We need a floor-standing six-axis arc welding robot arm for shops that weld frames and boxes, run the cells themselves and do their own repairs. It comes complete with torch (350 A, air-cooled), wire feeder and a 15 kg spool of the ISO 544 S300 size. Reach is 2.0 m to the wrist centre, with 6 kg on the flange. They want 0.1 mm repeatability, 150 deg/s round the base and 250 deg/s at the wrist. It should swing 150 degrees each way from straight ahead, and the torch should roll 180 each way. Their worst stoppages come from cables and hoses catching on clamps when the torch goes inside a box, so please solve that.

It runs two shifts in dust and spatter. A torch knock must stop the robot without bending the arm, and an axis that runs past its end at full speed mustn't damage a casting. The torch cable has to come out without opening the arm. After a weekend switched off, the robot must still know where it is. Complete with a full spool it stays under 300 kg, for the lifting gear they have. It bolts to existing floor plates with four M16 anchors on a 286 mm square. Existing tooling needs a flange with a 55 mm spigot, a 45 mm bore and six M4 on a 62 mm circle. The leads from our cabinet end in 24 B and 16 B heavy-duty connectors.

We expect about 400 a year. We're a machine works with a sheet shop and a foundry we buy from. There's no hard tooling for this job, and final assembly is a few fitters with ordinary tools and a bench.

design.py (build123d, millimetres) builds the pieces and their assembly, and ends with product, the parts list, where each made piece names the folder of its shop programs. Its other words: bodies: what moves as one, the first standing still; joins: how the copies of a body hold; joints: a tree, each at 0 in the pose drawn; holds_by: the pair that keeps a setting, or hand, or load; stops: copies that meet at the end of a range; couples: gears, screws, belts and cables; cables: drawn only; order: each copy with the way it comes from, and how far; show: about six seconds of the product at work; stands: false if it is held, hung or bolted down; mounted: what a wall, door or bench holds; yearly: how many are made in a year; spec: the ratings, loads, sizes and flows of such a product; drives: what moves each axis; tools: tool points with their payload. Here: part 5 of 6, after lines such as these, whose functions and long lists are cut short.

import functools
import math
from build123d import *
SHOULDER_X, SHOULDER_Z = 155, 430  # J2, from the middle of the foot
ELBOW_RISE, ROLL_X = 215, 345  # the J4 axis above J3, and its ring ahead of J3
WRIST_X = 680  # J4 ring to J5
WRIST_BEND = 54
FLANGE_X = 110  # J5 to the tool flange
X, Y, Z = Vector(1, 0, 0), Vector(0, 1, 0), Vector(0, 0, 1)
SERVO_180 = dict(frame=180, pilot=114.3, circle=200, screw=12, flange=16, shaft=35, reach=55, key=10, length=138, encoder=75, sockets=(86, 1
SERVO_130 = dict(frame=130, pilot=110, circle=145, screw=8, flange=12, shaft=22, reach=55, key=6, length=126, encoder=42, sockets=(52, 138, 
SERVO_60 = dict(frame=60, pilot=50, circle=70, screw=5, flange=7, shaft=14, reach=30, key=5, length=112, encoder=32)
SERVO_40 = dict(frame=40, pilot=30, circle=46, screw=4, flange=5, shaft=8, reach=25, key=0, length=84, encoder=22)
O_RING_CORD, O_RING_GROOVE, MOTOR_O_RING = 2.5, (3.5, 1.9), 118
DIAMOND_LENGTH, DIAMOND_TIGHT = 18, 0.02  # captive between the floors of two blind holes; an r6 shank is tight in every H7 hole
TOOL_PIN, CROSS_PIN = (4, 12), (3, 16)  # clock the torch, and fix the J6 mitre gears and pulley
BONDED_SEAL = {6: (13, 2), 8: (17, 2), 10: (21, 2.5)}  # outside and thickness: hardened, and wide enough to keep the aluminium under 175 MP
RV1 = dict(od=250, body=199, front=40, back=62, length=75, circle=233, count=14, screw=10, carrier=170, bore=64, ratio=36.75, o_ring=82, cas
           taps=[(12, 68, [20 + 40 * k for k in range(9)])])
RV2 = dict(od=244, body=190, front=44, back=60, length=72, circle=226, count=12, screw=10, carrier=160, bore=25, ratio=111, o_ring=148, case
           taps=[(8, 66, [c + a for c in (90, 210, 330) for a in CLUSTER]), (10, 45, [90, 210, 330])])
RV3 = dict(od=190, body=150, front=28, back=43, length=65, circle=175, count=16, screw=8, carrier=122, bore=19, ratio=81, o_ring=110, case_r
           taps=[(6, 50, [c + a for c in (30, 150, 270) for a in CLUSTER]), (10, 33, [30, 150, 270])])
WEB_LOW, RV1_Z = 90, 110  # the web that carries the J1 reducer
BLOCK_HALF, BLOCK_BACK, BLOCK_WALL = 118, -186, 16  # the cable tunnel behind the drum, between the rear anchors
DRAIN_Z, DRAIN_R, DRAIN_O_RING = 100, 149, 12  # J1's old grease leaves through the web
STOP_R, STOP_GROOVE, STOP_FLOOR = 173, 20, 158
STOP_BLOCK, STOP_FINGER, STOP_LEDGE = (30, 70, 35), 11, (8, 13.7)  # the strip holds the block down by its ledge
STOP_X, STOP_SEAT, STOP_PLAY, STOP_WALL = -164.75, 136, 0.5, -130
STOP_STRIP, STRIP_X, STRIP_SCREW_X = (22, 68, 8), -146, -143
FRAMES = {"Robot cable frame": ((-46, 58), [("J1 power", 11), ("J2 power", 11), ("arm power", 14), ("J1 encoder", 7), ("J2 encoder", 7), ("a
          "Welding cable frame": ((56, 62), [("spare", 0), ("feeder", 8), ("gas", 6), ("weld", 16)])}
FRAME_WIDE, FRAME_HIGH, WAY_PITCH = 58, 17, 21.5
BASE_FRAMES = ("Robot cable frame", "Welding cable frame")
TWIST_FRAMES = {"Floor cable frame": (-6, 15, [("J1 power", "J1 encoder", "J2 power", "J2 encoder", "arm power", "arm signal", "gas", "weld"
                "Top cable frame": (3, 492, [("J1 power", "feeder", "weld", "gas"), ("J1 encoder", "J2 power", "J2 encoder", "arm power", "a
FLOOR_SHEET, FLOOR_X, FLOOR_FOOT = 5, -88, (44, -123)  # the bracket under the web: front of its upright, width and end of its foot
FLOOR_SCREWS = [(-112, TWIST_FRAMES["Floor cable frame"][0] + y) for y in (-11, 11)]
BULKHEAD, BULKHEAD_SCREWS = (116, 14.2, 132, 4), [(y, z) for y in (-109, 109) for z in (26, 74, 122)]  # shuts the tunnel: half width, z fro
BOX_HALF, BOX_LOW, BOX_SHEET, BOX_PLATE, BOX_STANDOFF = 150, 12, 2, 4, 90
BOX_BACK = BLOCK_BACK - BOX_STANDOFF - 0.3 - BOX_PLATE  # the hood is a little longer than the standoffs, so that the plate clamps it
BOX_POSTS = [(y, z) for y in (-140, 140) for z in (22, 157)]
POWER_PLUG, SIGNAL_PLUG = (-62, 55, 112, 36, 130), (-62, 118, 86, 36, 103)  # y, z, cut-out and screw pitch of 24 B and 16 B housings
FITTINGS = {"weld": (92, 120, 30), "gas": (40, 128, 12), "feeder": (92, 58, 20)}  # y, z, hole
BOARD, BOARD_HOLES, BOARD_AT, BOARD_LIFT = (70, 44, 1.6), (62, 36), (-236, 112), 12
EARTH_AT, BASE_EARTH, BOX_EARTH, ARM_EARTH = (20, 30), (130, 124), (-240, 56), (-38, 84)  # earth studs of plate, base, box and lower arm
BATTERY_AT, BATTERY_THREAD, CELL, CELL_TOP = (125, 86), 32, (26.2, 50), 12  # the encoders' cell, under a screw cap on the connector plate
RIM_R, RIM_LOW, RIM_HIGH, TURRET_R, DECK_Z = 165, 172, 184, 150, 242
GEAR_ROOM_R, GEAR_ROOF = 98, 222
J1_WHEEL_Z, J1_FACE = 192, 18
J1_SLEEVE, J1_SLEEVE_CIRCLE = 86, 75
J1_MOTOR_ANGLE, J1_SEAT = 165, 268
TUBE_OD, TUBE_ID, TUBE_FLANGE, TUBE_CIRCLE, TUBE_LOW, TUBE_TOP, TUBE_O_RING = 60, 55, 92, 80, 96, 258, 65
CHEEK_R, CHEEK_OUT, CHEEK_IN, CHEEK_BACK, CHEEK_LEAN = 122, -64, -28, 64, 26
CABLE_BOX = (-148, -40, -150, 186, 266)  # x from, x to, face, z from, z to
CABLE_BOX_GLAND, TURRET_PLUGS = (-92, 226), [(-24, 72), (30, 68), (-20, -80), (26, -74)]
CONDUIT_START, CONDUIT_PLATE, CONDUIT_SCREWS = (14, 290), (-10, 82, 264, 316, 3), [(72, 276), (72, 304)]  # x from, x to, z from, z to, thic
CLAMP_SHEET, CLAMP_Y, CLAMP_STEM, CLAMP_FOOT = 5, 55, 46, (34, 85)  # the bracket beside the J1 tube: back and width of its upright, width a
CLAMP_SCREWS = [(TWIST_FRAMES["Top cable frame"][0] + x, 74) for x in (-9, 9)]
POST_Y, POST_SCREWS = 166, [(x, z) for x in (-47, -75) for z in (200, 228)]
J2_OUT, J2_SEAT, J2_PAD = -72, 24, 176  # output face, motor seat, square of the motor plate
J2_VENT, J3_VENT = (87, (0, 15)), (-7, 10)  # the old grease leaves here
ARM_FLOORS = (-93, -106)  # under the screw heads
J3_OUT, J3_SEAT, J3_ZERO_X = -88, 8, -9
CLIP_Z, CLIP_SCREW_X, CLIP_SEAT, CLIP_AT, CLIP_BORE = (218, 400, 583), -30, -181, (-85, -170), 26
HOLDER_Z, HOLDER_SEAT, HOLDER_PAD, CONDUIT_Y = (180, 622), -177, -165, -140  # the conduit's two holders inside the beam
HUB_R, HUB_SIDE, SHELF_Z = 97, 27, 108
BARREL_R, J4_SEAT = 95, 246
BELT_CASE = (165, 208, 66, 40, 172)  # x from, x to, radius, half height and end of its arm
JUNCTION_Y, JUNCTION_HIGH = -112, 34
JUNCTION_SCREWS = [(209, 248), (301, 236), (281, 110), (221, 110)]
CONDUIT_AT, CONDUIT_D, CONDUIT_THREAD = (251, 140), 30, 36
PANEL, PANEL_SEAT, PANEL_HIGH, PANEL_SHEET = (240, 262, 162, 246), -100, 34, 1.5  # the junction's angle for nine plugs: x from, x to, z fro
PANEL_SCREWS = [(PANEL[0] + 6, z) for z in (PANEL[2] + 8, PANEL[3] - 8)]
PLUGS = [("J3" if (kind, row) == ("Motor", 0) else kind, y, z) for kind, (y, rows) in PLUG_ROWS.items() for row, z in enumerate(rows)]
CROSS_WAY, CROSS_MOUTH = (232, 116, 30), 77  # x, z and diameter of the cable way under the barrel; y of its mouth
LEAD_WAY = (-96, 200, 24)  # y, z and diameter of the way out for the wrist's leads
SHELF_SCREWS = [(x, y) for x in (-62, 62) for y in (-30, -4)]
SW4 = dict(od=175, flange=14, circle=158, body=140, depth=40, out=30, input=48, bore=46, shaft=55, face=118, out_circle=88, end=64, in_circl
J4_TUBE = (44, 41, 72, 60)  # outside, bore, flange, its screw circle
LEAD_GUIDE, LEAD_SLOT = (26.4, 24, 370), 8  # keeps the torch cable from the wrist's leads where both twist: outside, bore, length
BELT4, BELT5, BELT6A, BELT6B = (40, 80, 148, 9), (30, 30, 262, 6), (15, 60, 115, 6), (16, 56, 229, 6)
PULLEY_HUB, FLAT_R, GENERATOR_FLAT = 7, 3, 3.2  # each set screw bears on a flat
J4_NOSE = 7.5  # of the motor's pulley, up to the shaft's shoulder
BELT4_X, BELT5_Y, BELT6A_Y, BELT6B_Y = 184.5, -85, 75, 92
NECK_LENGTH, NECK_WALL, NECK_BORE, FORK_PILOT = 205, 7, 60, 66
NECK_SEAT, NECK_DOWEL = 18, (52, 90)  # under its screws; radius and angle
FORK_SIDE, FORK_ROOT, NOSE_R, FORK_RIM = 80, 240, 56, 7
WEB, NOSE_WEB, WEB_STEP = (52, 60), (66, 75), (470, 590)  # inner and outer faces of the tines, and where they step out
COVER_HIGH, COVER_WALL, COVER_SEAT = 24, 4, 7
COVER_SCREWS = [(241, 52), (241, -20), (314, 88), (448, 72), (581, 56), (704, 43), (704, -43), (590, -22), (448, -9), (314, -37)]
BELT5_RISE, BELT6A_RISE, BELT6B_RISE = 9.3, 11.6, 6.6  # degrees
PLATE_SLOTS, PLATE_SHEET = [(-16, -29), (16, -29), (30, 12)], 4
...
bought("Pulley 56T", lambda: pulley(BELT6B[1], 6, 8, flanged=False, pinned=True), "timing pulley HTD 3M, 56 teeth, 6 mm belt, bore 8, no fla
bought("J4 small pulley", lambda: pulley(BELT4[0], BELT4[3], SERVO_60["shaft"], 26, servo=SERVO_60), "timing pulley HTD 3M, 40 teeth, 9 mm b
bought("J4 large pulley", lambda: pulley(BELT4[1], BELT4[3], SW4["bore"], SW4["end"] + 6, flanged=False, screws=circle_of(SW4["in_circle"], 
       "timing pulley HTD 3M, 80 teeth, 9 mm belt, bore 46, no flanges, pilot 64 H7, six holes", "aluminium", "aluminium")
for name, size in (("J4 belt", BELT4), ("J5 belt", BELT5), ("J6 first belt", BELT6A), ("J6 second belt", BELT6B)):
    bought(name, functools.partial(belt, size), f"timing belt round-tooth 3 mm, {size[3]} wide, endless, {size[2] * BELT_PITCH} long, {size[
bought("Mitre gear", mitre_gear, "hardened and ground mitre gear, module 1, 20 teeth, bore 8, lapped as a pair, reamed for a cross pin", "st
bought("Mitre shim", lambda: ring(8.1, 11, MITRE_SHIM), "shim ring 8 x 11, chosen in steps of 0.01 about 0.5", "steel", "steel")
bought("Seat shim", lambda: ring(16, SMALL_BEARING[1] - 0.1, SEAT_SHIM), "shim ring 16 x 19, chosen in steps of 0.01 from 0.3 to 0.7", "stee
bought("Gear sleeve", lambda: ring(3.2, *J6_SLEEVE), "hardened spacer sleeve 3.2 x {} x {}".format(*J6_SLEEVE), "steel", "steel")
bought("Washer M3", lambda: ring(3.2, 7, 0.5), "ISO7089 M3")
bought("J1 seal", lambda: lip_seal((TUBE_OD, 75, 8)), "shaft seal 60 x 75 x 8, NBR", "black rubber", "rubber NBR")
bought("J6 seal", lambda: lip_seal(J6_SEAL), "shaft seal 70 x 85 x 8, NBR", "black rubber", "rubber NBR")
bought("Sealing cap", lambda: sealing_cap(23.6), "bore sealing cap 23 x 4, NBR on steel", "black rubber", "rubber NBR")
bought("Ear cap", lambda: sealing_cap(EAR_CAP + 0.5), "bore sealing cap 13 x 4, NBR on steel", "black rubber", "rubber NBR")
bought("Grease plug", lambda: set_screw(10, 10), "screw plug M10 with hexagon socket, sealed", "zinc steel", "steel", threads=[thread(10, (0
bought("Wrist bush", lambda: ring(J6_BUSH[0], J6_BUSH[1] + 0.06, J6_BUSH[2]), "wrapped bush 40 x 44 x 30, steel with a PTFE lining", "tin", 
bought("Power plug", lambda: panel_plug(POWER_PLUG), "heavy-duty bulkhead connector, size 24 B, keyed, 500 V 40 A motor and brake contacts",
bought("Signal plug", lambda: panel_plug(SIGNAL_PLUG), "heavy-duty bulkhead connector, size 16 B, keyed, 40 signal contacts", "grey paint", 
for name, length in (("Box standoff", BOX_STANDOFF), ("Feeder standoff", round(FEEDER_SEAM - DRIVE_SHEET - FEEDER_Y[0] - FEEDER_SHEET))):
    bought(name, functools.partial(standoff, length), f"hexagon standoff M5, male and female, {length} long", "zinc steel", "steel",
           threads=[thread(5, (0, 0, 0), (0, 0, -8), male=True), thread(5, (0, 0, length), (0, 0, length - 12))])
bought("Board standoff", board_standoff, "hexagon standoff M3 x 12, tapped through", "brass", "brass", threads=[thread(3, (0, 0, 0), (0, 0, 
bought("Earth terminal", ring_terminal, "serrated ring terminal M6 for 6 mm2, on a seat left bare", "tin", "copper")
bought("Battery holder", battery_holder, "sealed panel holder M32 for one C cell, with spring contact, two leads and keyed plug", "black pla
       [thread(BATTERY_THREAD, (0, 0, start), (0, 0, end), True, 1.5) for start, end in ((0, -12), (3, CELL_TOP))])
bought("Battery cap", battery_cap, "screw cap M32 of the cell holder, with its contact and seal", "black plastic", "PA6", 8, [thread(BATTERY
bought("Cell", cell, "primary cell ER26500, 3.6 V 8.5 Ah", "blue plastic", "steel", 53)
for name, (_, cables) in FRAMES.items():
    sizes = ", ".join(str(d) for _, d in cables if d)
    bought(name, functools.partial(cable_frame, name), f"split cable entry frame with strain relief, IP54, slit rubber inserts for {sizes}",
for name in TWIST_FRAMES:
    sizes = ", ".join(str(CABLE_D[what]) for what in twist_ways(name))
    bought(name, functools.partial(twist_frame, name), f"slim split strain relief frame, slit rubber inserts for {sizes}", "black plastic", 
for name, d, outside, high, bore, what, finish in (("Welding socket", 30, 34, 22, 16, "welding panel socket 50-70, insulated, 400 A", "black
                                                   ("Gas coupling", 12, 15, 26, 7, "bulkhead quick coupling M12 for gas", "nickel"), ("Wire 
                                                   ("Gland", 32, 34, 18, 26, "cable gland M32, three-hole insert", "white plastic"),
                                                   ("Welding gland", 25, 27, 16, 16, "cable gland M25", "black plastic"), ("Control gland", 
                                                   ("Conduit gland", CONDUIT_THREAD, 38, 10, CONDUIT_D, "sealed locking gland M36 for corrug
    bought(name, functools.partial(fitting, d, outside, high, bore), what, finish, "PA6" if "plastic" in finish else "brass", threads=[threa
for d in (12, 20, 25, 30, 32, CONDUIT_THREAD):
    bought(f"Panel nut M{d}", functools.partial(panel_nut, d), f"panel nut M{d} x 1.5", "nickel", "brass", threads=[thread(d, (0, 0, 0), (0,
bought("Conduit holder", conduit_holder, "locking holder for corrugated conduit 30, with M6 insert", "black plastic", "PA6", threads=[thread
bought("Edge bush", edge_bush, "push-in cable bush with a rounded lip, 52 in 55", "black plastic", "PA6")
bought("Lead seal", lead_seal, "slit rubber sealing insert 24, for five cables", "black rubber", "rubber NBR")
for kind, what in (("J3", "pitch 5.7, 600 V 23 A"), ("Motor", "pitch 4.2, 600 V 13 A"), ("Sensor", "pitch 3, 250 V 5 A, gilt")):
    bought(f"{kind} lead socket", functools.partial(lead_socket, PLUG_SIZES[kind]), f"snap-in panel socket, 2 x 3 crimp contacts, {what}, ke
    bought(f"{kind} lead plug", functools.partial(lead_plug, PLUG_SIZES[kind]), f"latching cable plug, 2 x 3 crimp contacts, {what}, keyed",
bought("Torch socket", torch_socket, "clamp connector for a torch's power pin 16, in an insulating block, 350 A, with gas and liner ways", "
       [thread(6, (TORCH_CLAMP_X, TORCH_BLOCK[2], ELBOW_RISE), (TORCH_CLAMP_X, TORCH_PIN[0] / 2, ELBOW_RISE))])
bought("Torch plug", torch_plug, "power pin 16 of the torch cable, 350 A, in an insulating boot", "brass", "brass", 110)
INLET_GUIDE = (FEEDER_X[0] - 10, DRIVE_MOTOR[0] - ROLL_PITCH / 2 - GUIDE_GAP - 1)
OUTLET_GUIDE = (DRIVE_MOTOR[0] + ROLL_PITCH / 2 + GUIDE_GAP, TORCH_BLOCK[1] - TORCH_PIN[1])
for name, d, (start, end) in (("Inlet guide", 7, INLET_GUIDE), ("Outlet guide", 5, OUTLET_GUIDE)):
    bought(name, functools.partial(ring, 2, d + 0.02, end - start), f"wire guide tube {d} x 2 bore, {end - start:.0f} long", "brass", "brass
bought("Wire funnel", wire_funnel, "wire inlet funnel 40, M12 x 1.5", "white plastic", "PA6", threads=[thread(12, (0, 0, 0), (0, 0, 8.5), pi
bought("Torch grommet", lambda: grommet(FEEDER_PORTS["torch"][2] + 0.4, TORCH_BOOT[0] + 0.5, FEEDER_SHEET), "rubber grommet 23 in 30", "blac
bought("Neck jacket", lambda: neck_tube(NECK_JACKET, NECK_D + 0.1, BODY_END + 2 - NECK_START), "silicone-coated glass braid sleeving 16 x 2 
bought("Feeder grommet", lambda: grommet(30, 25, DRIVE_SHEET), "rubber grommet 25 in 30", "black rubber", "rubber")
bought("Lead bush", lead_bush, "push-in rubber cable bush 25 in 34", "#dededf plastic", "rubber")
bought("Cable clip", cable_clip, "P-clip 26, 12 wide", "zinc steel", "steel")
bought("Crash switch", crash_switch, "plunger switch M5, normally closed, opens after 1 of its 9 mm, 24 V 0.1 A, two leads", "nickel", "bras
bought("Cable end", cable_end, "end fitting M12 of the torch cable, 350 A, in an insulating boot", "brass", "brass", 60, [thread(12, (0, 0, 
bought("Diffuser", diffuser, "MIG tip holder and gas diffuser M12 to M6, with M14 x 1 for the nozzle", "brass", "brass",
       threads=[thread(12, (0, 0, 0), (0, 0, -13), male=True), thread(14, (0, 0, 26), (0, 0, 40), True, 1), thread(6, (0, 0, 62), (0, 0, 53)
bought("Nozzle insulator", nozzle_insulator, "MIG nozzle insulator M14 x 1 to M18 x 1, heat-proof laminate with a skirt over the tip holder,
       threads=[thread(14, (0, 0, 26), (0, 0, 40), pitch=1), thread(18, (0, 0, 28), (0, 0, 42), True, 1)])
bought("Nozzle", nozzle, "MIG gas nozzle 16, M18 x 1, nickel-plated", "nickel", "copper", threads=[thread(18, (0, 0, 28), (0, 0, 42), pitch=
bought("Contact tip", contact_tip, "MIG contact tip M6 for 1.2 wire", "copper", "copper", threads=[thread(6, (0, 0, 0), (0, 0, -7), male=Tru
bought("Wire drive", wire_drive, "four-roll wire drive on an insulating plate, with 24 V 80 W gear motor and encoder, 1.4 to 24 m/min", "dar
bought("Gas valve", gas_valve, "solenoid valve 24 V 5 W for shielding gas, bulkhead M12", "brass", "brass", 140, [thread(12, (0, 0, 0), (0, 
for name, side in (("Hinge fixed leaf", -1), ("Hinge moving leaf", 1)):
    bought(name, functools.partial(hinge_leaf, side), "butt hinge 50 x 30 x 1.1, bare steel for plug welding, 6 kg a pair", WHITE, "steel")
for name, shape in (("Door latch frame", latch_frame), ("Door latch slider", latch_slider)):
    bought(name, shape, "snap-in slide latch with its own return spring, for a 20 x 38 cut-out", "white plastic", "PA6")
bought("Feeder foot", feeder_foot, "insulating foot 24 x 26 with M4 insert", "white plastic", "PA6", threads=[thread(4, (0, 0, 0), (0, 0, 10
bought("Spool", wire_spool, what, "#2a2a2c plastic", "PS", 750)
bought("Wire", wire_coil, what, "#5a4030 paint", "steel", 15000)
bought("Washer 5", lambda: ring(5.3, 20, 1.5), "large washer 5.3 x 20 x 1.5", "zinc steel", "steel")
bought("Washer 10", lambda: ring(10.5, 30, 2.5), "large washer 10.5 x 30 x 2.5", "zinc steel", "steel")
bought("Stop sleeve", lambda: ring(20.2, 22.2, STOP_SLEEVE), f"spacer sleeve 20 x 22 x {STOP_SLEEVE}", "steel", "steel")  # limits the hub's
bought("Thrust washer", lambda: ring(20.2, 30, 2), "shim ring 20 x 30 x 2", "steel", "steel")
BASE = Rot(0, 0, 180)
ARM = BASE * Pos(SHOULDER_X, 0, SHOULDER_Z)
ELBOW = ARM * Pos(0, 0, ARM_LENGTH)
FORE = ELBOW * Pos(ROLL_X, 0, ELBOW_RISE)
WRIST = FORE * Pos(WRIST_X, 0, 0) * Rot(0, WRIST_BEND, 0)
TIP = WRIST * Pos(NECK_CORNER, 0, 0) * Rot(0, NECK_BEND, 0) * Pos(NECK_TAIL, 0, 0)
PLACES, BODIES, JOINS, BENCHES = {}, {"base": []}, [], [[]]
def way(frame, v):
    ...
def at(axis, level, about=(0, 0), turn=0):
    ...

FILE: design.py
class Link:
    """Puts copies in a link's frame: each call is a step of the order."""

    def __init__(self, frame, body):
        self.frame, self.body = frame, body

    def copy(self, name, place=Location(), body=None):
        PLACES.setdefault(name, []).append(self.frame * place)
        BODIES.setdefault(body or self.body, []).append(copy := f"{name}-{len(PLACES[name])}")
        return copy

    def step(self, copies, come=None, travel=0, **more):
        BENCHES[-1].append({"put": copies, **({"from": way(self.frame, come), "travel": travel} if come else {}), **more})
        return copies

    def put(self, name, place=Location(), come=None, travel=0, body=None, **more):
        return self.step([self.copy(name, place, body)], come, travel, **more)[0]

    def unit(self, parts, come=None, travel=0):
        return self.step([self.copy(*part) for part in parts], come, travel)

    def screws(self, m, length, axis, level, points, body=None, travel=0):
        bought(name := f"Screw M{m}x{length}", functools.partial(cap_screw, m, length), f"ISO4762 M{m}x{length}", "zinc steel")
        return self.unit([(name, at(axis, level, p), body) for p in points], axis, travel or length + 2)

    def sealed_screws(self, m, length, axis, level, points):
        """Each seal is drawn as one ring, its lip pressed flat."""
        outside, t = BONDED_SEAL[m]
        bought(name := f"Bonded seal M{m}", functools.partial(ring, m + 0.7, outside, t), f"heavy bonded sealing washer M{m}, {m + 0.7} x {outside} x {t}, hardened steel with a nitrile lip", "zinc steel", "steel")
        self.unit([(name, at(axis, level, p)) for p in points], axis, 90)
        self.screws(m, length, axis, level + t * sum(axis), points)

    def set_screw(self, m, length, place, radius, z, body=None):
        """Along the place's own x, with its tip at that radius."""
        bought(name := f"Set screw M{m}x{length}", functools.partial(set_screw, m, length), f"ISO4026 M{m}x{length}")
        return self.put(name, place * on(X, (radius + length, 0, z)), Vector(way(place, X)), length + 8, body)

    def diamond_pin(self, axis, level, where, held_by, pilot=(0, 0)):
        """Pressed in with its reliefs toward the pilot and away from it, so that it only clocks the joint."""
        middle, spot = spots(axis, level, [pilot, *moved([polar(*where)], pilot)])
        joined(self.put("Diamond pin", Plane(spot - axis * DIAMOND_LENGTH / 2, spot - middle, axis).location, axis, 90), held_by, "press")

    def tool_pin(self, place, held_by):
        joined(self.put("Tool pin", place, Vector(way(place, Z)), 30), held_by, "press")

    def cross_pin(self, place, z, held_by, body):
        joined(self.put("Cross pin", place * on(X, (-CROSS_PIN[1] / 2, 0, z)), Vector(way(place, X)), 20, body), held_by, "press")

    def earth(self, axis, level, about, turn=0, travel=12, length=10):
        self.put("Earth terminal", at(axis, level, about, turn), axis, travel)
        self.screws(6, length, axis, level + sum(axis), [about])

    def o_ring(self, bore, axis, level, about=(0, 0)):
        bought(name := f"O-ring {bore}", functools.partial(o_ring, bore, O_RING_CORD), f"ORING {bore}x{O_RING_CORD}")
        self.put(name, at(axis, level, about) * Pos(0, 0, O_RING_CORD / 2 - O_RING_GROOVE[1]), axis, 70)

    def pulley(self, name, place, body, hub_first=True):
        copy = self.put(name, place, Vector(way(place, Z if hub_first else -Z)), 40, body)
        self.set_screw(4, 5, place, FLAT_R, PULLEY_HUB / 2, body)
        return copy

    def bearing(self, name, place, come, travel, inner, outer):
        return self.unit([(f"{name} inner", place, inner), (f"{name} outer", place, outer)], come, travel)

    def motor(self, name, place, body, come=None, travel=0, turn=0):
        return self.unit([(f"{name} stator", place * Rot(0, 0, turn)), (f"{name} rotor", place, body)], come, travel)

    def fitting(self, name, d, axis, level, about, wall):
        self.put(name, at(axis, level, about), axis, 20)
        self.put(f"Panel nut M{d}", at(axis, level, about) * Pos(0, 0, -wall - 4), -axis, 14)

    def bench(self):
        BENCHES.append([])

    def mount(self, name, come, travel):
        steps = BENCHES.pop()
        BENCHES[-1].append({"group": name, "steps": steps})
        self.step([f"@{name}"], come, travel)


def joined(a, b, how):
    JOINS.append([a, b, how])


base, turret, arm, elbow, fore, wrist, flange, tip = (Link(*pair) for pair in ((BASE, "base"), (BASE, "turret"), (ARM, "lower arm"), (ELBOW, "elbow"), (FORE, "forearm"), (WRIST, "wrist"), (WRIST, "flange"), (TIP, "flange")))
MIDDLE, NOSE = [(0, 0)], (WRIST_X, 0)

# Base and connector box
base.put("Base")
joined(base.put("J1 seal", at(-Z, RV1_Z), Z, 90), "Base-1", "press")
base.o_ring(RV1["o_ring"], Z, RV1_Z)
base.diamond_pin(Z, RV1_Z, RV1["dowel"], "Base-1")
base.o_ring(DRAIN_O_RING, Z, RV1_Z, polar(*RV1["port"]))
base.put("Grease plug", Plane(DRAIN_WAY * DRAIN_R + Z * DRAIN_Z, z_dir=DRAIN_WAY).location, DRAIN_WAY, 15)
base.bench()
base.put("Stop block", Pos(STOP_X, 0, STOP_SEAT))
for side in (Y, -Y):
    (peg,), end = moved([STOP_PEG], (STOP_X, STOP_SEAT)), side.Y * STOP_BLOCK[1] / 2
    base.screws(10, 16, side, end, [peg])
    base.put("J1 buffer", at(side, end, peg), side, 15)
base.mount("J1 stop", Z, 40)
base.put("Stop strip", Pos(STRIP_X, 0, STOP_FLOOR - STOP_STRIP[2]), Z, 25)
base.screws(6, 20, Z, STOP_FLOOR, STRIP_SCREWS)
FRAME_X = BLOCK_BACK - BULKHEAD[3] - FRAME_HIGH
base.put("Bulkhead", at(X, BLOCK_BACK - BULKHEAD[3]), -X, 15)
base.screws(5, 12, -X, BLOCK_BACK - BULKHEAD[3], BULKHEAD_SCREWS)
for name in BASE_FRAMES:
    base.put(name, at(X, FRAME_X, FRAMES[name][0]), -X, 15)
    base.screws(5, 25, -X, FRAME_X, frame_screws(name))
base.earth(-X, BLOCK_BACK, BASE_EARTH, 90)
base.unit([("Box standoff", at(-X, BLOCK_BACK, p)) for p in BOX_POSTS], -X, 15)
base.bench()
FLOOR_Z = BOX_LOW + BOX_SHEET
base.put("Box floor", Pos(0, 0, BOX_LOW))
joined(base.put("Box hood", Plane((BLOCK_BACK, -BOX_HALF, BOX_LOW), Z, Y).location * Pos(0, -BOX_DEPTH, 0), Z, 60), "Box floor-1", "weld")
base.bench()
holes = corners_of(BOARD_AT, BOARD_HOLES)
base.put("Battery board", at(Z, FLOOR_Z + BOARD_LIFT, BOARD_AT))
base.unit([("Board standoff", at(Z, FLOOR_Z, p)) for p in holes], -Z, 10)
base.screws(3, 6, Z, FLOOR_Z + BOARD_LIFT + BOARD[2], holes)
base.mount("battery board", -X, 100)
base.screws(3, 6, -Z, BOX_LOW, holes)
base.screws(6, 12, -Z, BOX_LOW, [BOX_EARTH])
base.put("Earth terminal", at(Z, FLOOR_Z, BOX_EARTH, -90), Z, 15)
base.put("Nut M6", at(Z, FLOOR_Z + 1, BOX_EARTH), Z, 15)
base.mount("connector box", -X, 110)
base.bench()
base.put("Connector plate", at(X, BOX_BACK))
for name, plug in (("Power plug", POWER_PLUG), ("Signal plug", SIGNAL_PLUG)):
    base.put(name, at(-X, BOX_BACK, plug[:2]), -X, 25)
    base.screws(4, 8, -X, BOX_BACK - 4, plug_screws(plug))
for name, (y, z, d) in zip(("Welding socket", "Gas coupling", "Feeder socket"), FITTINGS.values()):
    base.fitting(name, d, -X, BOX_BACK, (y, z), BOX_PLATE)
place = at(-X, BOX_BACK, BATTERY_AT)
base.put("Battery holder", place, -X, 55)
base.put(f"Panel nut M{BATTERY_THREAD}", place * Pos(0, 0, -BOX_PLATE - 4), X, 50)
base.screws(6, 12, -X, BOX_BACK, [EARTH_AT])
base.put("Earth terminal", at(X, BOX_BACK + BOX_PLATE, EARTH_AT, 180), X, 12)
base.put("Nut M6", at(X, BOX_BACK + BOX_PLATE + 1, EARTH_AT), X, 12)
base.mount("connector plate", -X, 55)
base.screws(5, 12, -X, BOX_BACK, BOX_POSTS)
base.put("Cell", place * Pos(0, 0, CELL_TOP - CELL[1]), -X, 55)
base.put("Battery cap", place, -X, 15)

# J1: the reducer is bolted under the turret, and both are lowered onto the base
turret.bench()
turret.put("Turret")
turret.o_ring(TUBE_O_RING, -Z, GEAR_ROOF)
turret.o_ring(RV1["case_ring"], -Z, RIM_LOW)
turret.put("J1 tube", Pos(0, 0, TUBE_LOW), -Z, 110)
turret.screws(4, 12, -Z, GEAR_ROOF - 5, circle_of(TUBE_CIRCLE, 4, 45))
turret.bench()
turret.unit([("J1 reducer case", at(-Z, RV1_Z)), ("J1 reducer carrier", at(-Z, RV1_Z), "base"), ("J1 reducer input", at(-Z, RV1_Z, turn=-J1_MOTOR_ANGLE), "J1 wheel")])
turret.put("J1 wheel", at(Z, J1_WHEEL_Z, turn=J1_MOTOR_ANGLE), Z, 10, "J1 wheel")
turret.screws(5, 16, Z, J1_WHEEL_Z + 11, circle_of(J1_SLEEVE_CIRCLE, 6, J1_MOTOR_ANGLE), "J1 wheel")
turret.mount("J1 reducer", -Z, 130)
turret.screws(10, 40, -Z, RV1_Z + RV1["front"], J1_CASE_SCREWS)
turret.screws(12, 20, -Z, RIM_LOW, [(STOP_R, 0)])
for seat in map(j2_buffer_seat, (0, 1)):
    (peg,) = Link(BASE * seat, "turret").screws(10, 16, Z, 0, MIDDLE)
    joined(turret.put("J2 buffer", seat, Plane(seat).z_dir, 15), peg, "glue")
turret.mount("turret", Z, 100)
base.screws(12, 40, -Z, WEB_LOW + 1, taps_of(RV1)[0][1])
base.bench()
base.put("Floor bracket", Plane((FLOOR_FOOT[1], TWIST_FRAMES["Floor cable frame"][0], WEB_LOW), X, -Z).location)
base.put("Floor cable frame", at(X, FLOOR_X), X, 15)
base.screws(5, 25, X, FLOOR_X + FRAME_HIGH, twist_screws("Floor cable frame"))
base.mount("floor clamp", -Z, 100)
base.screws(6, 16, -Z, WEB_LOW - FLOOR_SHEET, FLOOR_SCREWS)
for side, level in ((-Z, TUBE_LOW), (Z, TUBE_TOP)):
    joined(turret.put("Edge bush", at(side, level), side, 15), "J1 tube-1", "press")
turret.unit([("Grease plug", at(Z, DECK_Z, p)) for p in TURRET_PLUGS], Z, 15)
turret.o_ring(MOTOR_O_RING, Z, J1_SEAT, J1_MOTOR)
turret.bench()
turret.motor("J1 motor", at(-Z, J1_SEAT, J1_MOTOR, -J1_MOTOR_ANGLE), "J1 rotor", turn=J1_MOTOR_ANGLE)
turret.put("J1 pinion", at(Z, J1_PINION_Z, J1_MOTOR, J1_MOTOR_ANGLE), -Z, 60, "J1 rotor")
turret.put("Pinion washer", at(-Z, J1_PINION_Z + J1_PINION_SEAT, J1_MOTOR), -Z, 30, "J1 rotor")
turret.screws(6, 16, -Z, J1_PINION_Z + J1_PINION_SEAT - J1_WASHER, [J1_MOTOR], "J1 rotor")
turret.mount("J1 motor", Z, 100)
turret.screws(8, 25, Z, J1_SEAT + SERVO_130["flange"], motor_holes(SERVO_130, J1_MOTOR))
turret.bench()
turret.put("Turret cover", at(-Y, CABLE_BOX[2]))
turret.fitting("Gland", 32, -Y, CABLE_BOX[2] - 2, CABLE_BOX_GLAND, 2)
turret.mount("turret cover", -Y, 20)
turret.screws(4, 10, -Y, CABLE_BOX[2] - 2, BOX_COVER_SCREWS)
turret.bench()
turret.put("Conduit plate", at(-Y, CHEEK_OUT))

turret.fitting("Conduit gland", CONDUIT_THREAD, -Y, CHEEK_OUT - CONDUIT_PLATE[4], CONDUIT_START, CONDUIT_PLATE[4])
turret.mount("conduit plate", -Y, 20)
turret.screws(5, 12, -Y, CHEEK_OUT - CONDUIT_PLATE[4], CONDUIT_SCREWS)

# J2
place = at(-Y, J2_OUT, SHOULDER)
turret.unit([("J2 reducer case", place), ("J2 reducer carrier", place, "lower arm"), ("J2 reducer input", place, "J2 rotor")], Y, 60)
turret.bench()
turret.put("J2 motor plate", Pos(SHOULDER_X, 0, SHOULDER_Z))
turret.o_ring(RV2["case_ring"], -Y, PLATE_FACE, SHOULDER)
turret.put("Grease plug", at(Z, SHOULDER_Z + J2_VENT[0], moved([J2_VENT[1]], (SHOULDER_X, 0))[0]), Z, 40)
turret.mount("J2 motor plate", Y, 45)
turret.screws(10, 45, Y, PLATE_RIM, case_holes(RV2, SHOULDER))
turret.o_ring(MOTOR_O_RING, Y, J2_SEAT, SHOULDER)
turret.motor("J2 motor", at(-Y, J2_SEAT, SHOULDER), "J2 rotor", Y, 70, 180)
turret.screws(12, 30, Y, J2_SEAT + SERVO_180["flange"], motor_holes(SERVO_180, SHOULDER))
turret.screws(8, 45, -Y, J2_OUT - INPUT_END, [SHOULDER], "J2 rotor")
turret.put("Clamp bracket", Plane((TWIST_FRAMES["Top cable frame"][0], CLAMP_FOOT[1], DECK_Z), -Y, Z).location, Z, 60)  # between the two motors, once both are on
turret.screws(6, 16, Z, DECK_Z + CLAMP_SHEET, CLAMP_SCREWS)
turret.put("Top cable frame", at(-Y, CLAMP_Y + FRAME_HIGH), Y, 20)
turret.screws(5, 25, Y, CLAMP_Y + FRAME_HIGH, twist_screws("Top cable frame"))
arm.bench()
arm.put("Lower arm")
for end, unit, face in zip(ARM_ENDS, (RV2, RV3), (J2_OUT, J3_OUT)):
    arm.o_ring(unit["o_ring"], Y, face, end)
    arm.diamond_pin(Y, face, unit["dowel"], "Lower arm-1", end)
arm.earth(-Y, ARM_FLOORS[0] - 2, ARM_EARTH, 90, 90, 12)
for z, out in zip(HOLDER_Z, (-Z, Z)):
    arm.put("Conduit holder", Pos(0, CONDUIT_Y, z), path=[way(ARM, Y * 6), way(ARM, out * 60), way(ARM, -Y * 90)])
arm.screws(6, 20, -Y, HOLDER_SEAT, [(0, z) for z in HOLDER_Z])
arm.unit([("Grease plug", at(-Y, floor + 2, p)) for floor, p in zip(ARM_FLOORS, ARM_PLUGS)], -Y, 20)
arm.unit([("Cable clip", Pos(CLIP_SCREW_X, CLIP_SEAT, z)) for z in CLIP_Z], -Y, 40)
arm.screws(5, 8, -Y, CLIP_SEAT - 1.5, [(CLIP_SCREW_X, z) for z in CLIP_Z])
arm.mount("lower arm", -Y, 40)
for (m, points), length in zip(taps_of(RV2), (35, 40)):
    arm.sealed_screws(m, length, -Y, ARM_FLOORS[0], points)

# Elbow with the J3 and J4 drives
elbow.bench()
elbow.put("Elbow")
elbow.put("Grease plug", at(-X, -HUB_R, J3_VENT), -X, 15)
elbow.o_ring(RV3["case_ring"], -Y, J3_OUT + RV3["back"])
elbow.unit([("J3 reducer case", at(-Y, J3_OUT)), ("J3 reducer carrier", at(-Y, J3_OUT), "lower arm"), ("J3 reducer input", at(-Y, J3_OUT), "J3 rotor")], -Y, 70)
elbow.screws(8, 30, -Y, J3_OUT + RV3["front"], case_holes(RV3))
for seat in map(j3_buffer_seat, (0, 1)):
    (peg,) = Link(ELBOW * seat, "elbow").screws(10, 16, Z, 0, MIDDLE)
    joined(elbow.put("J3 buffer", seat, Plane(seat).z_dir, 15), peg, "glue")
elbow.o_ring(MOTOR_O_RING, Y, J3_SEAT)
elbow.motor("J3 motor", at(-Y, J3_SEAT), "J3 rotor", Y, 90)
elbow.screws(8, 25, Y, J3_SEAT + SERVO_130["flange"], motor_holes(SERVO_130))
elbow.screws(6, 45, -Y, J3_OUT - INPUT_END, MIDDLE, "J3 rotor")
elbow.bench()
place, PULLEY4_X = at(X, J4_SEAT, ROLL_AXIS, 15), J4_SEAT - SW4["input"]
elbow.unit([("J4 reducer housing", place), ("J4 reducer output", place, "forearm"), ("J4 reducer input", at(X, J4_SEAT, ROLL_AXIS), "J4 input")])
elbow.put("J4 large pulley", at(-X, PULLEY4_X, ROLL_AXIS), -X, 10, "J4 input")
elbow.screws(4, 25, -X, PULLEY4_X - 20, circle_of(SW4["in_circle"], 6, 0, ROLL_AXIS), "J4 input")
elbow.mount("J4 reducer", X, 190)
elbow.screws(6, 25, X, J4_SEAT + SW4["flange"], circle_of(SW4["circle"], 12, 15, ROLL_AXIS))
elbow.bench()
elbow.put("J4 hub", at(X, J4_FACE, ROLL_AXIS), body="forearm")
fore.diamond_pin(-X, J4_FACE - ROLL_X, SW4["dowel"], "J4 hub-1")
elbow.mount("J4 hub", X, 90)
elbow.screws(6, 20, X, J4_FACE + J4_HUB_FLOOR, circle_of(SW4["out_circle"], 12, 15, ROLL_AXIS), "forearm")
elbow.put("J4 motor plate", at(X, BELT_CASE[1] - 14, J4_MOTOR), -X, 50)
elbow.motor("J4 motor", at(-X, BELT_CASE[1], J4_MOTOR), "J4 rotor", X, 160)
elbow.screws(5, 20, X, BELT_CASE[1] + SERVO_60["flange"], motor_holes(SERVO_60, J4_MOTOR), travel=170)
hub = BELT_CASE[1] - 3 - J4_NOSE  # the washer clamps the pulley against the shaft's shoulder
elbow.put("J4 small pulley", at(-X, hub, J4_MOTOR), -X, 45, "J4 rotor")
elbow.put("Washer 5", at(-X, hub - 20, J4_MOTOR), -X, 25, "J4 rotor")
elbow.screws(5, 12, -X, hub - 21.5, [J4_MOTOR], "J4 rotor")
elbow.put("J4 belt", at(X, BELT4_X, ROLL_AXIS), in_place="wound")
elbow.screws(4, 20, Y, BELT_CASE[4], [(BELT_CASE[1] - 10, ELBOW_RISE)])
elbow.put("Rear plate", at(X, BELT_CASE[0] - REAR_SHEET), -X, 10)
elbow.screws(4, 12, -X, BELT_CASE[0] - REAR_SHEET, REAR_SCREWS)
elbow.put("J4 tube", at(X, BELT_CASE[0] - REAR_SHEET, ROLL_AXIS), -X, 135)
GUIDE_X = BELT_CASE[0] - REAR_SHEET - 8
elbow.put("Lead guide", at(X, GUIDE_X, ROLL_AXIS), -X, LEAD_GUIDE[2] + 10)
elbow.screws(4, 12, -X, GUIDE_X, circle_of(J4_TUBE[3], 4, 45, ROLL_AXIS))
joined(elbow.put("Lead seal", at(X, 194, LEAD_WAY[:2]), -X, 30), "Elbow-1", "press")
elbow.bench()
elbow.put("Plug panel", Plane((PANEL[0], PANEL_SEAT, 0), X, -Y).location)
LEAD_PLACES = [(kind, at(-X, PANEL[1], (y, z), 90)) for kind, y, z in PLUGS]  # each latch looks outward
LEAD_SOCKETS = [elbow.put(f"{kind} lead socket", place, X, 15) for kind, place in LEAD_PLACES]
elbow.mount("plug panel", -Y, 20)
elbow.screws(4, 8, -Y, PANEL_SEAT - PANEL_SHEET, PANEL_SCREWS)
for (kind, place), held in zip(LEAD_PLACES, LEAD_SOCKETS):
    joined(held, "Plug panel-1", "snap")
    joined(elbow.put(f"{kind} lead plug", place, path=[way(ELBOW, -X * 11), way(ELBOW, -Y * 40)]), held, "snap")
elbow.bench()
elbow.put("Junction cover")
elbow.fitting("Conduit gland", CONDUIT_THREAD, -Y, JUNCTION_Y - JUNCTION_HIGH, CONDUIT_AT, 5)
elbow.mount("junction cover", -Y, 30)
elbow.screws(4, 20, -Y, JUNCTION_Y - 13, JUNCTION_SCREWS)
joined(elbow.put("Lead bush", at(Y, CROSS_MOUTH, CROSS_WAY[:2]), Y, 15), "Elbow-1", "press")
elbow.mount("elbow", Y, 60)
for (m, points), length in zip(taps_of(RV3), (30, 35)):
    arm.sealed_screws(m, length, -Y, ARM_FLOORS[1], moved(points, ARM_ENDS[1]))

# Forearm
fore.diamond_pin(X, 5, NECK_DOWEL, "J4 hub-1")
fore.put("Neck", come=X, travel=LEAD_GUIDE[2] / 2)
fore.screws(8, 30, X, NECK_SEAT, NECK_SCREWS, travel=NECK_LENGTH + 20)
fore.diamond_pin(X, NECK_LENGTH, FORK_DOWEL, "Neck-1")
fore.put("Fork", come=X, travel=15)
fore.screws(8, 55, X, FORK_ROOT + 1, FORK_SCREWS)
joined(fore.put("Dust ring", at(-Y, NOSE_WEB[0], NOSE), X, 130), "Fork-1", "glue")

# Wrist, built on the bench
wrist.bench()
wrist.put("Wrist housing")
joined(wrist.put("Wrist bush", at(X, J6_BUSH_X), X, 45), "Wrist housing-1", "press")
inner, outer = wrist.bearing("End bearing", at(Y, EAR_FLOOR), -Y, 40, "J5 input", "wrist")
joined(inner, "J5 shaft-1", "press"), joined(outer, "Wrist housing-1", "press")
wrist.set_screw(4, 5, at(Z, J6_PORT[1], turn=180), -WRIST_BACK - 5, 0)
place = at(-Y, J5_FACE)
wrist.unit([("J5 reducer housing", place), ("J5 reducer output", place * Rot(0, 0, WRIST_BEND), "forearm"), ("J5 reducer input", place * Rot(0, 0, WRIST_BEND), "J5 input")], -Y, 40)
wrist.screws(3, 16, Y, EAR_IN, EAR_SCREWS)
wrist.bench()
PINION = (PINION_Y, 0)
wrist.put("J6 pinion", at(X, 0, PINION), body="J6 pinion")
wrist.put("Seat shim", at(X, PINION_BEARINGS[1] + SMALL_BEARING[2], PINION), -X, 65)
rings = [wrist.bearing("Small bearing", at(X, PINION_BEARINGS[1], PINION), -X, 65, "J6 pinion", "wrist")]
wrist.put("Pinion spacer", at(X, PINION_BEARINGS[0] + SMALL_BEARING[2], PINION), -X, 60, "J6 pinion")
rings += [wrist.bearing("Small bearing", at(X, PINION_BEARINGS[0], PINION), -X, 20, "J6 pinion", "wrist")]
wrist.put("Mitre shim", at(X, MITRE_BACK - MITRE_SHIM, PINION), -X, 15, "J6 pinion")
wrist.put("Mitre gear", at(X, 0, PINION), -X, 15, "J6 pinion")
wrist.cross_pin(at(X, 0, PINION), MITRE_PIN, "J6 pinion-1", "J6 pinion")
wrist.mount("J6 pinion", -X, 120)
for inner, outer in rings:
    joined(inner, "J6 pinion-1", "press"), joined(outer, "Wrist housing-1", "press")
joined(wrist.put("Sealing cap", at(X, 3 - GEAR_EAR_R, PINION), -X, 15), "Wrist housing-1", "press")
flange.bench()
flange.put("Tool flange", on(X))
flange.tool_pin(at(X, FLANGE_X - TOOL_PIN[1] / 2, polar(*TOOL_PIN_AT)), "Tool flange-1")
flange.bearing("J6 bearing", at(X, J6_SEAT), -X, 20, "flange", "wrist")
flange.put("J6 wheel", on(X, turn=J6_TWIST), -X, 10)
flange.unit([("J6 spring", on(X, turn=turn) * at(Y, J6_SPRING[4], (J6_SPRING_R, J6_JOINT))) for turn in (0, 180)], -X, 10)
flange.put("J6 split ring", on(X, turn=-J6_TWIST), -X, 10)  # laid on with its pockets over the springs, and turned until the sleeves drop in
flange.unit([("Gear sleeve", at(-X, J6_JOINT, p)) for p in GEAR_SCREWS], -X, 10)
flange.unit([("Washer M3", at(-X, J6_JOINT - J6_SLEEVE[1], p)) for p in GEAR_SCREWS], -X, 10)
flange.screws(3, 20, -X, J6_JOINT - J6_SLEEVE[1] - 0.5, GEAR_SCREWS)
flange.mount("tool flange", X, 40)
wrist.put("Bearing ring", at(X, WRIST_FRONT), X, 25)
wrist.screws(3, 12, X, WRIST_FRONT + RING_SEAT, RING_SCREWS)
joined(wrist.put("J6 seal", at(X, WRIST_FRONT + 2), X, 25), "Bearing ring-1", "press")
wrist.mount("wrist", Vector(*polar(1, WRIST_BEND)[:1], 0, polar(1, WRIST_BEND)[1]), 130)

# J5 drive, on the right
fore.bench()
fore.put("J5 shaft", at(-Y, J5_SHAFT_Y, NOSE), body="J5 input")
inner, outer = fore.bearing("Small bearing", at(-Y, J5_SEAT + 5, NOSE), -Y, 35, "J5 input", "forearm")
joined(inner, "J5 shaft-1", "press")
fore.mount("J5 shaft", -Y, 60)  # an anvil backs the end bearing's inner ring through the ear, which is capped afterwards
joined(wrist.put("Ear cap", at(-Y, EAR_IN + EAR_BOSS[1] - 1), Y, 12), "Wrist housing-1", "press")
fore.put("J5 seat", at(-Y, J5_SEAT, NOSE), -Y, 45)
fore.screws(4, 20, -Y, J5_SEAT - 3, circle_of(SW5["out_circle"], 8, 22.5, NOSE))
J5_WHEEL = fore.pulley(f"Plain pulley {BELT5[1]}T", at(Y, BELT5_Y - HUB_TO_BELT, NOSE), "J5 input", hub_first=False)
DRIVERS = {}
for side, motor, body, size, plane in ((-Y, J5_MOTOR, "J5 rotor", BELT5, BELT5_Y), (Y, J6_MOTOR, "J6 rotor", BELT6A, BELT6A_Y)):
    fore.bench()
    fore.put("Wrist motor plate", at(-Y, -WEB[1] if side.Y < 0 else WEB[1] + PLATE_SHEET, motor))
    fore.motor("Wrist motor", at(side, side.Y * WEB[1], motor), body, -side, 35, 90 * (side.Y > 0))
    fore.screws(4, 10, -side, side.Y * (WEB[1] - SERVO_40["flange"]), moved(servo_holes(SERVO_40), motor), travel=115)
    DRIVERS[body] = fore.pulley(f"Pulley {size[0]}T", at(side, plane - side.Y * HUB_TO_BELT, motor), body)
    fore.mount(body, side, 135)
    fore.screws(4, 12, side, side.Y * (WEB[1] + PLATE_SHEET), plate_screws(motor))
fore.put("J5 belt", at(-Y, BELT5_Y, NOSE, 180 - BELT5_RISE), in_place="wound")

# J6 drive, on the left
wrist.bench()
wrist.put("Trunnion", at(Y, GEAR_EAR_OUT))
inner, outer = fore.bearing("J5 bearing", at(-Y, NOSE_WEB[1], NOSE), -Y, 20, "wrist", "forearm")
joined(inner, "Trunnion-1", "press"), joined(outer, "Fork-1", "press")
for side, level in ((Y, MITRE_Y + SMALL_BEARING[2]), (-Y, FORK_SIDE - SMALL_BEARING[2])):  # what the one gains, the other loses
    wrist.put("Seat shim", at(side, level), -side, 20)
wrist.bench()
HALF_TOOTH = 180 / MITRE_TEETH
wrist.put("Mitre shaft", at(Y, MITRE_START, turn=HALF_TOOTH), body="J6 input")
place = at(Y, PINION_Y, turn=HALF_TOOTH)
wrist.put("Mitre gear", place, -Y, 15, "J6 input")
wrist.cross_pin(place, MITRE_PIN, "Mitre shaft-1", "J6 input")
wrist.put("Mitre shim", at(Y, MITRE_Y - MITRE_SHIM), Y, 40, "J6 input")
rings = [wrist.bearing("Small bearing", at(Y, MITRE_Y), Y, 40, "J6 input", "wrist")]
wrist.mount("mitre shaft", -Y, 50)
rings += [wrist.bearing("Small bearing", at(-Y, FORK_SIDE), Y, 30, "J6 input", "wrist")]
wrist.mount("trunnion", Y, 40)  # pressed in by a sleeve on the J5 bearing's outer ring, which the trunnion's flange leaves free
for inner, outer in rings:
    joined(inner, "Mitre shaft-1", "press")
wrist.screws(4, 25, Y, FORK_SIDE, circle_of(TRUNNION_CIRCLE, 4, 45))
place = at(Y, BELT6B_Y - HUB_TO_BELT, turn=HALF_TOOTH)
J6_WHEEL_PULLEY = wrist.put("Pulley 56T", place, Y, 40, "J6 input")
wrist.cross_pin(place, PULLEY_HUB / 2, "Mitre shaft-1", "J6 input")
fore.bench()
fore.put("Idler seat", at(Y, WEB[1], IDLER))
fore.bench()
fore.put("Idler shaft", at(Y, IDLER_START, IDLER), body="J6 idler")
rings = [fore.bearing("Small bearing", at(Y, IDLER_START, IDLER), Y, 65, "J6 idler", "forearm")]
fore.mount("idler shaft", -Y, 65)
rings += [fore.bearing("Small bearing", at(-Y, WEB[1] + 3, IDLER), Y, 45, "J6 idler", "forearm")]
for inner, outer in rings:
    joined(inner, "Idler shaft-1", "press")
IDLER_PULLEYS = [fore.pulley(f"Pulley {teeth}T", at(Y, plane - HUB_TO_BELT, IDLER), "J6 idler") for teeth, plane in ((BELT6A[1], BELT6A_Y), (BELT6B[0], BELT6B_Y))]
fore.mount("idler", Y, 55)
fore.screws(4, 12, Y, WEB[1] + 3, circle_of(SEAT_CIRCLE, 3, 0, IDLER))
fore.put("J6 first belt", at(-Y, BELT6A_Y, IDLER, 180 - BELT6A_RISE), in_place="wound")
fore.put("J6 second belt", at(-Y, BELT6B_Y, NOSE, 180 - BELT6B_RISE), in_place="wound")
for name, side in (("Left cover", Y), ("Right cover", -Y)):
    fore.put(name, Pos(side * FORK_SIDE), side, 30)
    fore.screws(4, 14, side, side.Y * (FORK_SIDE + COVER_SEAT), COVER_SCREWS)

# Torch on its collision sensor
flange.bench()
flange.put("Torch adapter", on(X))
flange.tool_pin(at(X, ADAPTER_FLOOR - TOOL_PIN[1] / 2, polar(*SENSOR_PIN_AT)), "Torch adapter-1")
flange.mount("torch adapter", X, 15)
flange.screws(4, 20, X, FLANGE_X + 12, circle_of(TOOL_CIRCLE, 6))
flange.bench()
flange.put("Sensor housing", on(X))
flange.put("Crash switch", at(X, SPRING_SEAT, polar(*SWITCH_AT)), X, 55)
flange.put("Sensor spring", at(X, SPRING_SEAT), X, 50)
flange.put("Sensor piston", on(X), X, 40)
flange.put("Torch holder", on(X), X, 10)
flange.bench()
flange.put("Sensor cap", on(X))
joined(flange.put("Dowel", at(Y, -SENSOR_D / 2, (SENSOR_KEY_X, 0)), -Y, 20), "Sensor cap-1", "press")
flange.mount("sensor cap", X, 75)
flange.screws(4, 55, -X, SENSOR_SCREW_X, SENSOR_SCREWS)
flange.mount("collision sensor", X, 20)
for angle in SENSOR_FIXING:
    flange.set_screw(5, 16, on(X, turn=angle), FIXING_TIP, FIXING_X)
flange.bench()
flange.put("Torch body", on(X))
flange.tool_pin(at(Z, NECK_SLEEVE / 2 + 0.5, (BODY_PIN_X, 0)), "Torch body-1")
flange.mount("torch body", X, 35)
for angle in HOLDER_SCREWS:
    flange.set_screw(5, 8, on(X, turn=angle), 20, HOLDER_SCREW_X)
flange.screws(4, 10, Z, 30, [(LOCK_SCREW_X, 0)])
flange.bench()
flange.put("Torch neck", Pos(NECK_START, 0, 0))
joined(flange.put("Neck sleeve", on(X), -X, 70), "Torch neck-1", "glue")
joined(flange.put("Neck jacket", Pos(NECK_START, 0, 0), along="Torch neck-1"), "Torch neck-1", "glue")
flange.put("Cable end", at(X, NECK_START), -X, 20)
flange.mount("torch neck", X, 100)
flange.set_screw(6, 12, on(X), NECK_SLEEVE / 2 - 1, NECK_SCREW_X)
tip.put("Diffuser", on(X), X, 20)
tip.put("Contact tip", at(X, 62), X, 12)
tip.put("Nozzle insulator", on(X), X, 110)
tip.put("Nozzle", on(X), X, 85)

# Wire feeder
t = FEEDER_SHEET
elbow.put("Feeder rail", Plane((0, RAIL_Y[0] - 20, FEEDER_Z[0] - RAIL_SHEET), Y, Z).location, Z, 15)
elbow.screws(6, 12, Z, SHELF_Z + RAIL_SHEET, SHELF_SCREWS)
elbow.bench()
elbow.put("Feeder frame", Plane((FEEDER_X[0], 0, FEEDER_Z[1] - t), -Z, X).location)
joined(elbow.put("Drive plate", Plane((0, FEEDER_SEAM, FEEDER_Z[0] + t), Z, -Y).location, Z, 210), "Feeder frame-1", "weld")
joined(elbow.put("Keeper", Plane((LATCH_AT[0], KEEPER_Y - KEEPER[1], FEEDER_Z[0] + t), Y, Z).location, Y, 40), "Feeder frame-1", "weld")
elbow.unit([("Feeder foot", at(-Z, FEEDER_Z[0], p)) for p in FEET], -Z, 10)
elbow.screws(4, 10, Z, FEEDER_Z[0] + t, FEET)
joined(elbow.put("Feeder grommet", at(Y, FEEDER_SEAM, DRIVE_WAY), Y, 15), "Drive plate-1", "snap")
elbow.put("Wire drive", Pos(0, 0, ELBOW_RISE), Y, 160)
elbow.screws(5, 25, Y, FEEDER_SEAM + 20, DRIVE_SCREWS)
elbow.fitting("Wire coupling", 12, -X, FEEDER_X[0], ROLL_AXIS, t)
joined(elbow.put("Inlet guide", at(X, INLET_GUIDE[0], ROLL_AXIS), -X, 160), "Wire coupling-1", "press")
elbow.bench()
elbow.put("Torch socket")
joined(elbow.put("Outlet guide", at(X, OUTLET_GUIDE[0], ROLL_AXIS), -X, 15), "Torch socket-1", "press")
elbow.mount("torch socket", Y, 80)
elbow.screws(5, 55, Y, TORCH_BLOCK[2], TORCH_SCREWS)
joined(elbow.put("Torch grommet", at(X, FEEDER_X[1], ROLL_AXIS), X, 15), "Feeder frame-1", "snap")
elbow.put("Torch plug", at(X, TORCH_BLOCK[1], ROLL_AXIS), X, 70)
elbow.set_screw(6, 10, at(X, TORCH_CLAMP_X, ROLL_AXIS), TORCH_PIN[0] / 2, 0)

for name, port in (("Welding gland", "weld"), ("Control gland", "control")):
    elbow.fitting(name, FEEDER_PORTS[port][2], X, FEEDER_X[1], FEEDER_PORTS[port][:2], t)
elbow.fitting("Gas valve", 12, -X, FEEDER_X[1] - t, FEEDER_PORTS["gas"][:2], t)
elbow.unit([("Feeder standoff", at(-Y, FEEDER_SEAM - DRIVE_SHEET, p)) for p in HOOD_SCREWS], -Y, 15)
elbow.mount("feeder", Z, 260)
elbow.screws(5, 12, Z, FEEDER_Z[0] + t, RAIL_SCREWS, travel=FEEDER_HIGH + 14)
for x, y in RAIL_SCREWS:
    elbow.put("Lock nut M5", at(-Z, FEEDER_Z[0] - RAIL_SHEET, (x, y)), path=[way(ELBOW, -Z * 10), way(ELBOW, Y * math.copysign(60, y))])
elbow.bench()
elbow.put("Feeder cover", Plane((0, FEEDER_Y[0] + t, FEEDER_Z[0]), Z, -Y).location)
for x in HINGE_X:
    place = Pos(x, FEEDER_SEAM, FEEDER_Z[1])
    fixed, moving = elbow.unit([("Hinge fixed leaf", place), ("Hinge moving leaf", place, "door")], Z, 10)
    joined(fixed, "Feeder cover-1", "weld"), joined(moving, "Feeder door-1", "weld")
elbow.put("Feeder door", Plane((0, FEEDER_Y[1] - t, FEEDER_Z[0]), Z, Y).location, Y, 70, "door")
place = at(Y, FEEDER_Y[1], LATCH_AT)
joined(elbow.unit([("Door latch frame", place, "door"), ("Door latch slider", place, "latch")], Y, 20)[0], "Feeder door-1", "snap")
elbow.mount("feeder hood", Z, 220)
elbow.screws(5, 8, -Y, FEEDER_Y[0], HOOD_SCREWS)
elbow.screws(5, 8, Z, FEEDER_Z[1], [(x, FEEDER_SEAM - TOP_SCREW) for x in HINGE_X])

# Spool carrier
turret.put("Spool post", at(-Y, POST_Y + POST_SHEET), Y, 10)
turret.screws(8, 25, Y, POST_Y + POST_SHEET, POST_SCREWS)
outlet = Link(BASE * Pos(SPOOL_AT[0], 0, SPOOL_AT[1]) * Rot(0, -OUTLET_ANGLE, 0), "turret")  # X points to the wire's outlet
outlet.bench()
outlet.put("Guard bracket", Plane((-BRACKET_REACH, AXLE_Y - BRACKET_SHEET + BRACKET_LIPS[0], 0), -Y, X).location)
outlet.put("Spool guard", at(-Y, GUARD_Y[1], turn=GUARD_ARC[0] - OUTLET_ANGLE), Y, 130)
outlet.put("Wire coupling", at(X, BRACKET_REACH, (OUTLET_Y, 0)), X, 20)
outlet.put("Wire funnel", at(-X, BRACKET_REACH - BRACKET_SHEET, (OUTLET_Y, 0)), -X, 14)
for end, y in GUARD_SCREWS:
    outlet.screws(4, 8, X * -end, end * (GUARD_R - 0.05), [(y, 0)], travel=40)
    BENCHES[-1][-1] = {"put": BENCHES[-1][-1]["put"], "path": [way(outlet.frame, X * (-40 * end)), way(outlet.frame, Y * 130)]}
outlet.mount("guard", Y, 15)
outlet.screws(6, 12, Y, AXLE_Y, [(BRACKET_PIN, 0)])
turret.bench()
turret.put("Spool axle", at(Y, AXLE_Y, SPOOL_AT))
turret.put("Brake washer", at(Y, HUB_Y - 3, SPOOL_AT), Y, 90)
turret.put("Spool hub", at(Y, HUB_Y, SPOOL_AT), Y, 90, "spool")
turret.screws(5, 10, Y, SPOOL_Y, moved([(DRIVE_PIN[0], -DRIVE_PIN[1])], SPOOL_AT), "spool")
turret.put("Thrust washer", at(Y, SPOOL_SPRING[4] - 2, SPOOL_AT), Y, 65)
turret.put("Stop sleeve", at(Y, SPOOL_SPRING[5] - STOP_SLEEVE, SPOOL_AT), Y, 65)
turret.put("Spool spring", at(Y, SPOOL_SPRING[4], SPOOL_AT), Y, 65)
turret.put("Washer 10", at(Y, SPOOL_SPRING[5], SPOOL_AT), Y, 40)
turret.screws(10, 20, Y, SPOOL_SPRING[5] + 2.5, [SPOOL_AT])
turret.mount("spool axle", Y, 160)
turret.screws(10, 30, -Y, POST_Y, [SPOOL_AT])
turret.unit([("Spool", at(Y, SPOOL_Y, SPOOL_AT), "spool"), ("Wire", at(Y, SPOOL_Y, SPOOL_AT), "spool")], Y, 120)
turret.put("Spool cap", at(Y, SPOOL_Y + SPOOL_WIDE, SPOOL_AT), Y, 15, "spool")
turret.screws(4, 10, Y, SPOOL_Y + SPOOL_WIDE + 2, moved([(x, -z) for x, z in HUB_SCREWS], SPOOL_AT), "spool")


@functools.cache
def piece(name):
    return SHAPES[name]()


def copies(name):
    return [place * piece(name) for place in PLACES[name]]


if __name__ == "__main__":
    assembly = Compound(children=[
        *copies("Base"),  # Base
        *copies("J1 seal"),  # J1 seal
        *copies("O-ring 82"),  # O-ring 82
        *copies("Diamond pin"),  # Diamond pin
        *copies("O-ring 12"),  # O-ring 12
        *copies("Grease plug"),  # Grease plug
        *copies("Stop block"),  # Stop block
        *copies("Screw M10x16"),  # Screw M10x16
        *copies("J1 buffer"),  # J1 buffer
        *copies("Stop strip"),  # Stop strip
        *copies("Screw M6x20"),  # Screw M6x20
        *copies("Bulkhead"),  # Bulkhead
        *copies("Screw M5x12"),  # Screw M5x12
        *copies("Robot cable frame"),  # Robot cable frame
        *copies("Screw M5x25"),  # Screw M5x25
        *copies("Welding cable frame"),  # Welding cable frame
        *copies("Earth terminal"),  # Earth terminal
        *copies("Screw M6x10"),  # Screw M6x10
        *copies("Box standoff"),  # Box standoff
        *copies("Box floor"),  # Box floor
        *copies("Box hood"),  # Box hood
        *copies("Battery board"),  # Battery board
        *copies("Board standoff"),  # Board standoff
        *copies("Screw M3x6"),  # Screw M3x6
        *copies("Screw M6x12"),  # Screw M6x12
        *copies("Nut M6"),  # Nut M6
        *copies("Connector plate"),  # Connector plate
        *copies("Power plug"),  # Power plug
        *copies("Screw M4x8"),  # Screw M4x8
        *copies("Signal plug"),  # Signal plug
        *copies("Welding socket"),  # Welding socket
        *copies("Panel nut M30"),  # Panel nut M30
        *copies("Gas coupling"),  # Gas coupling
        *copies("Panel nut M12"),  # Panel nut M12
        *copies("Feeder socket"),  # Feeder socket
        *copies("Panel nut M20"),  # Panel nut M20
        *copies("Battery holder"),  # Battery holder
        *copies("Panel nut M32"),  # Panel nut M32
        *copies("Cell"),  # Cell
        *copies("Battery cap"),  # Battery cap
        *copies("Turret"),  # Turret
        *copies("O-ring 65"),  # O-ring 65
        *copies("O-ring 206"),  # O-ring 206
        *copies("J1 tube"),  # J1 tube
        *copies("Screw M4x12"),  # Screw M4x12
        *copies("J1 reducer case"),  # J1 reducer case
        *copies("J1 reducer carrier"),  # J1 reducer carrier
        *copies("J1 reducer input"),  # J1 reducer input
        *copies("J1 wheel"),  # J1 wheel
        *copies("Screw M5x16"),  # Screw M5x16
        *copies("Screw M10x40"),  # Screw M10x40
        *copies("Screw M12x20"),  # Screw M12x20
        *copies("J2 buffer"),  # J2 buffer
        *copies("Screw M12x40"),  # Screw M12x40
        *copies("Floor bracket"),  # Floor bracket
        *copies("Floor cable frame"),  # Floor cable frame
        *copies("Edge bush"),  # Edge bush
        *copies("Clamp bracket"),  # Clamp bracket
        *copies("Screw M6x16"),  # Screw M6x16
        *copies("Top cable frame"),  # Top cable frame
        *copies("O-ring 118"),  # O-ring 118
        *copies("J1 motor stator"),  # J1 motor stator
        *copies("J1 motor rotor"),  # J1 motor rotor
        *copies("J1 pinion"),  # J1 pinion
        *copies("Pinion washer"),  # Pinion washer
        *copies("Screw M8x25"),  # Screw M8x25
        *copies("Turret cover"),  # Turret cover
        *copies("Gland"),  # Gland
        *copies("Screw M4x10"),  # Screw M4x10
        *copies("Conduit plate"),  # Conduit plate
        *copies("Conduit gland"),  # Conduit gland
        *copies("Panel nut M36"),  # Panel nut M36
        *copies("J2 reducer case"),  # J2 reducer case
        *copies("J2 reducer carrier"),  # J2 reducer carrier
        *copies("J2 reducer input"),  # J2 reducer input
        *copies("J2 motor plate"),  # J2 motor plate
        *copies("O-ring 196"),  # O-ring 196
        *copies("Screw M10x45"),  # Screw M10x45
        *copies("J2 motor stator"),  # J2 motor stator
        *copies("J2 motor rotor"),  # J2 motor rotor
        *copies("Screw M12x30"),  # Screw M12x30
        *copies("Screw M8x45"),  # Screw M8x45
        *copies("Lower arm"),  # Lower arm
        *copies("O-ring 148"),  # O-ring 148
        *copies("O-ring 110"),  # O-ring 110
        *copies("Conduit holder"),  # Conduit holder
        *copies("Cable clip"),  # Cable clip
        *copies("Screw M5x8"),  # Screw M5x8
        *copies("Bonded seal M8"),  # Bonded seal M8
        *copies("Screw M8x35"),  # Screw M8x35
        *copies("Bonded seal M10"),  # Bonded seal M10
        *copies("Elbow"),  # Elbow
        *copies("O-ring 155"),  # O-ring 155
        *copies("J3 reducer case"),  # J3 reducer case
        *copies("J3 reducer carrier"),  # J3 reducer carrier
        *copies("J3 reducer input"),  # J3 reducer input
        *copies("Screw M8x30"),  # Screw M8x30
        *copies("J3 buffer"),  # J3 buffer
        *copies("J3 motor stator"),  # J3 motor stator
        *copies("J3 motor rotor"),  # J3 motor rotor
        *copies("Screw M6x45"),  # Screw M6x45
        *copies("J4 reducer housing"),  # J4 reducer housing
        *copies("J4 reducer output"),  # J4 reducer output
        *copies("J4 reducer input"),  # J4 reducer input
        *copies("J4 large pulley"),  # J4 large pulley
        *copies("Screw M4x25"),  # Screw M4x25
        *copies("Screw M6x25"),  # Screw M6x25
        *copies("J4 hub"),  # J4 hub
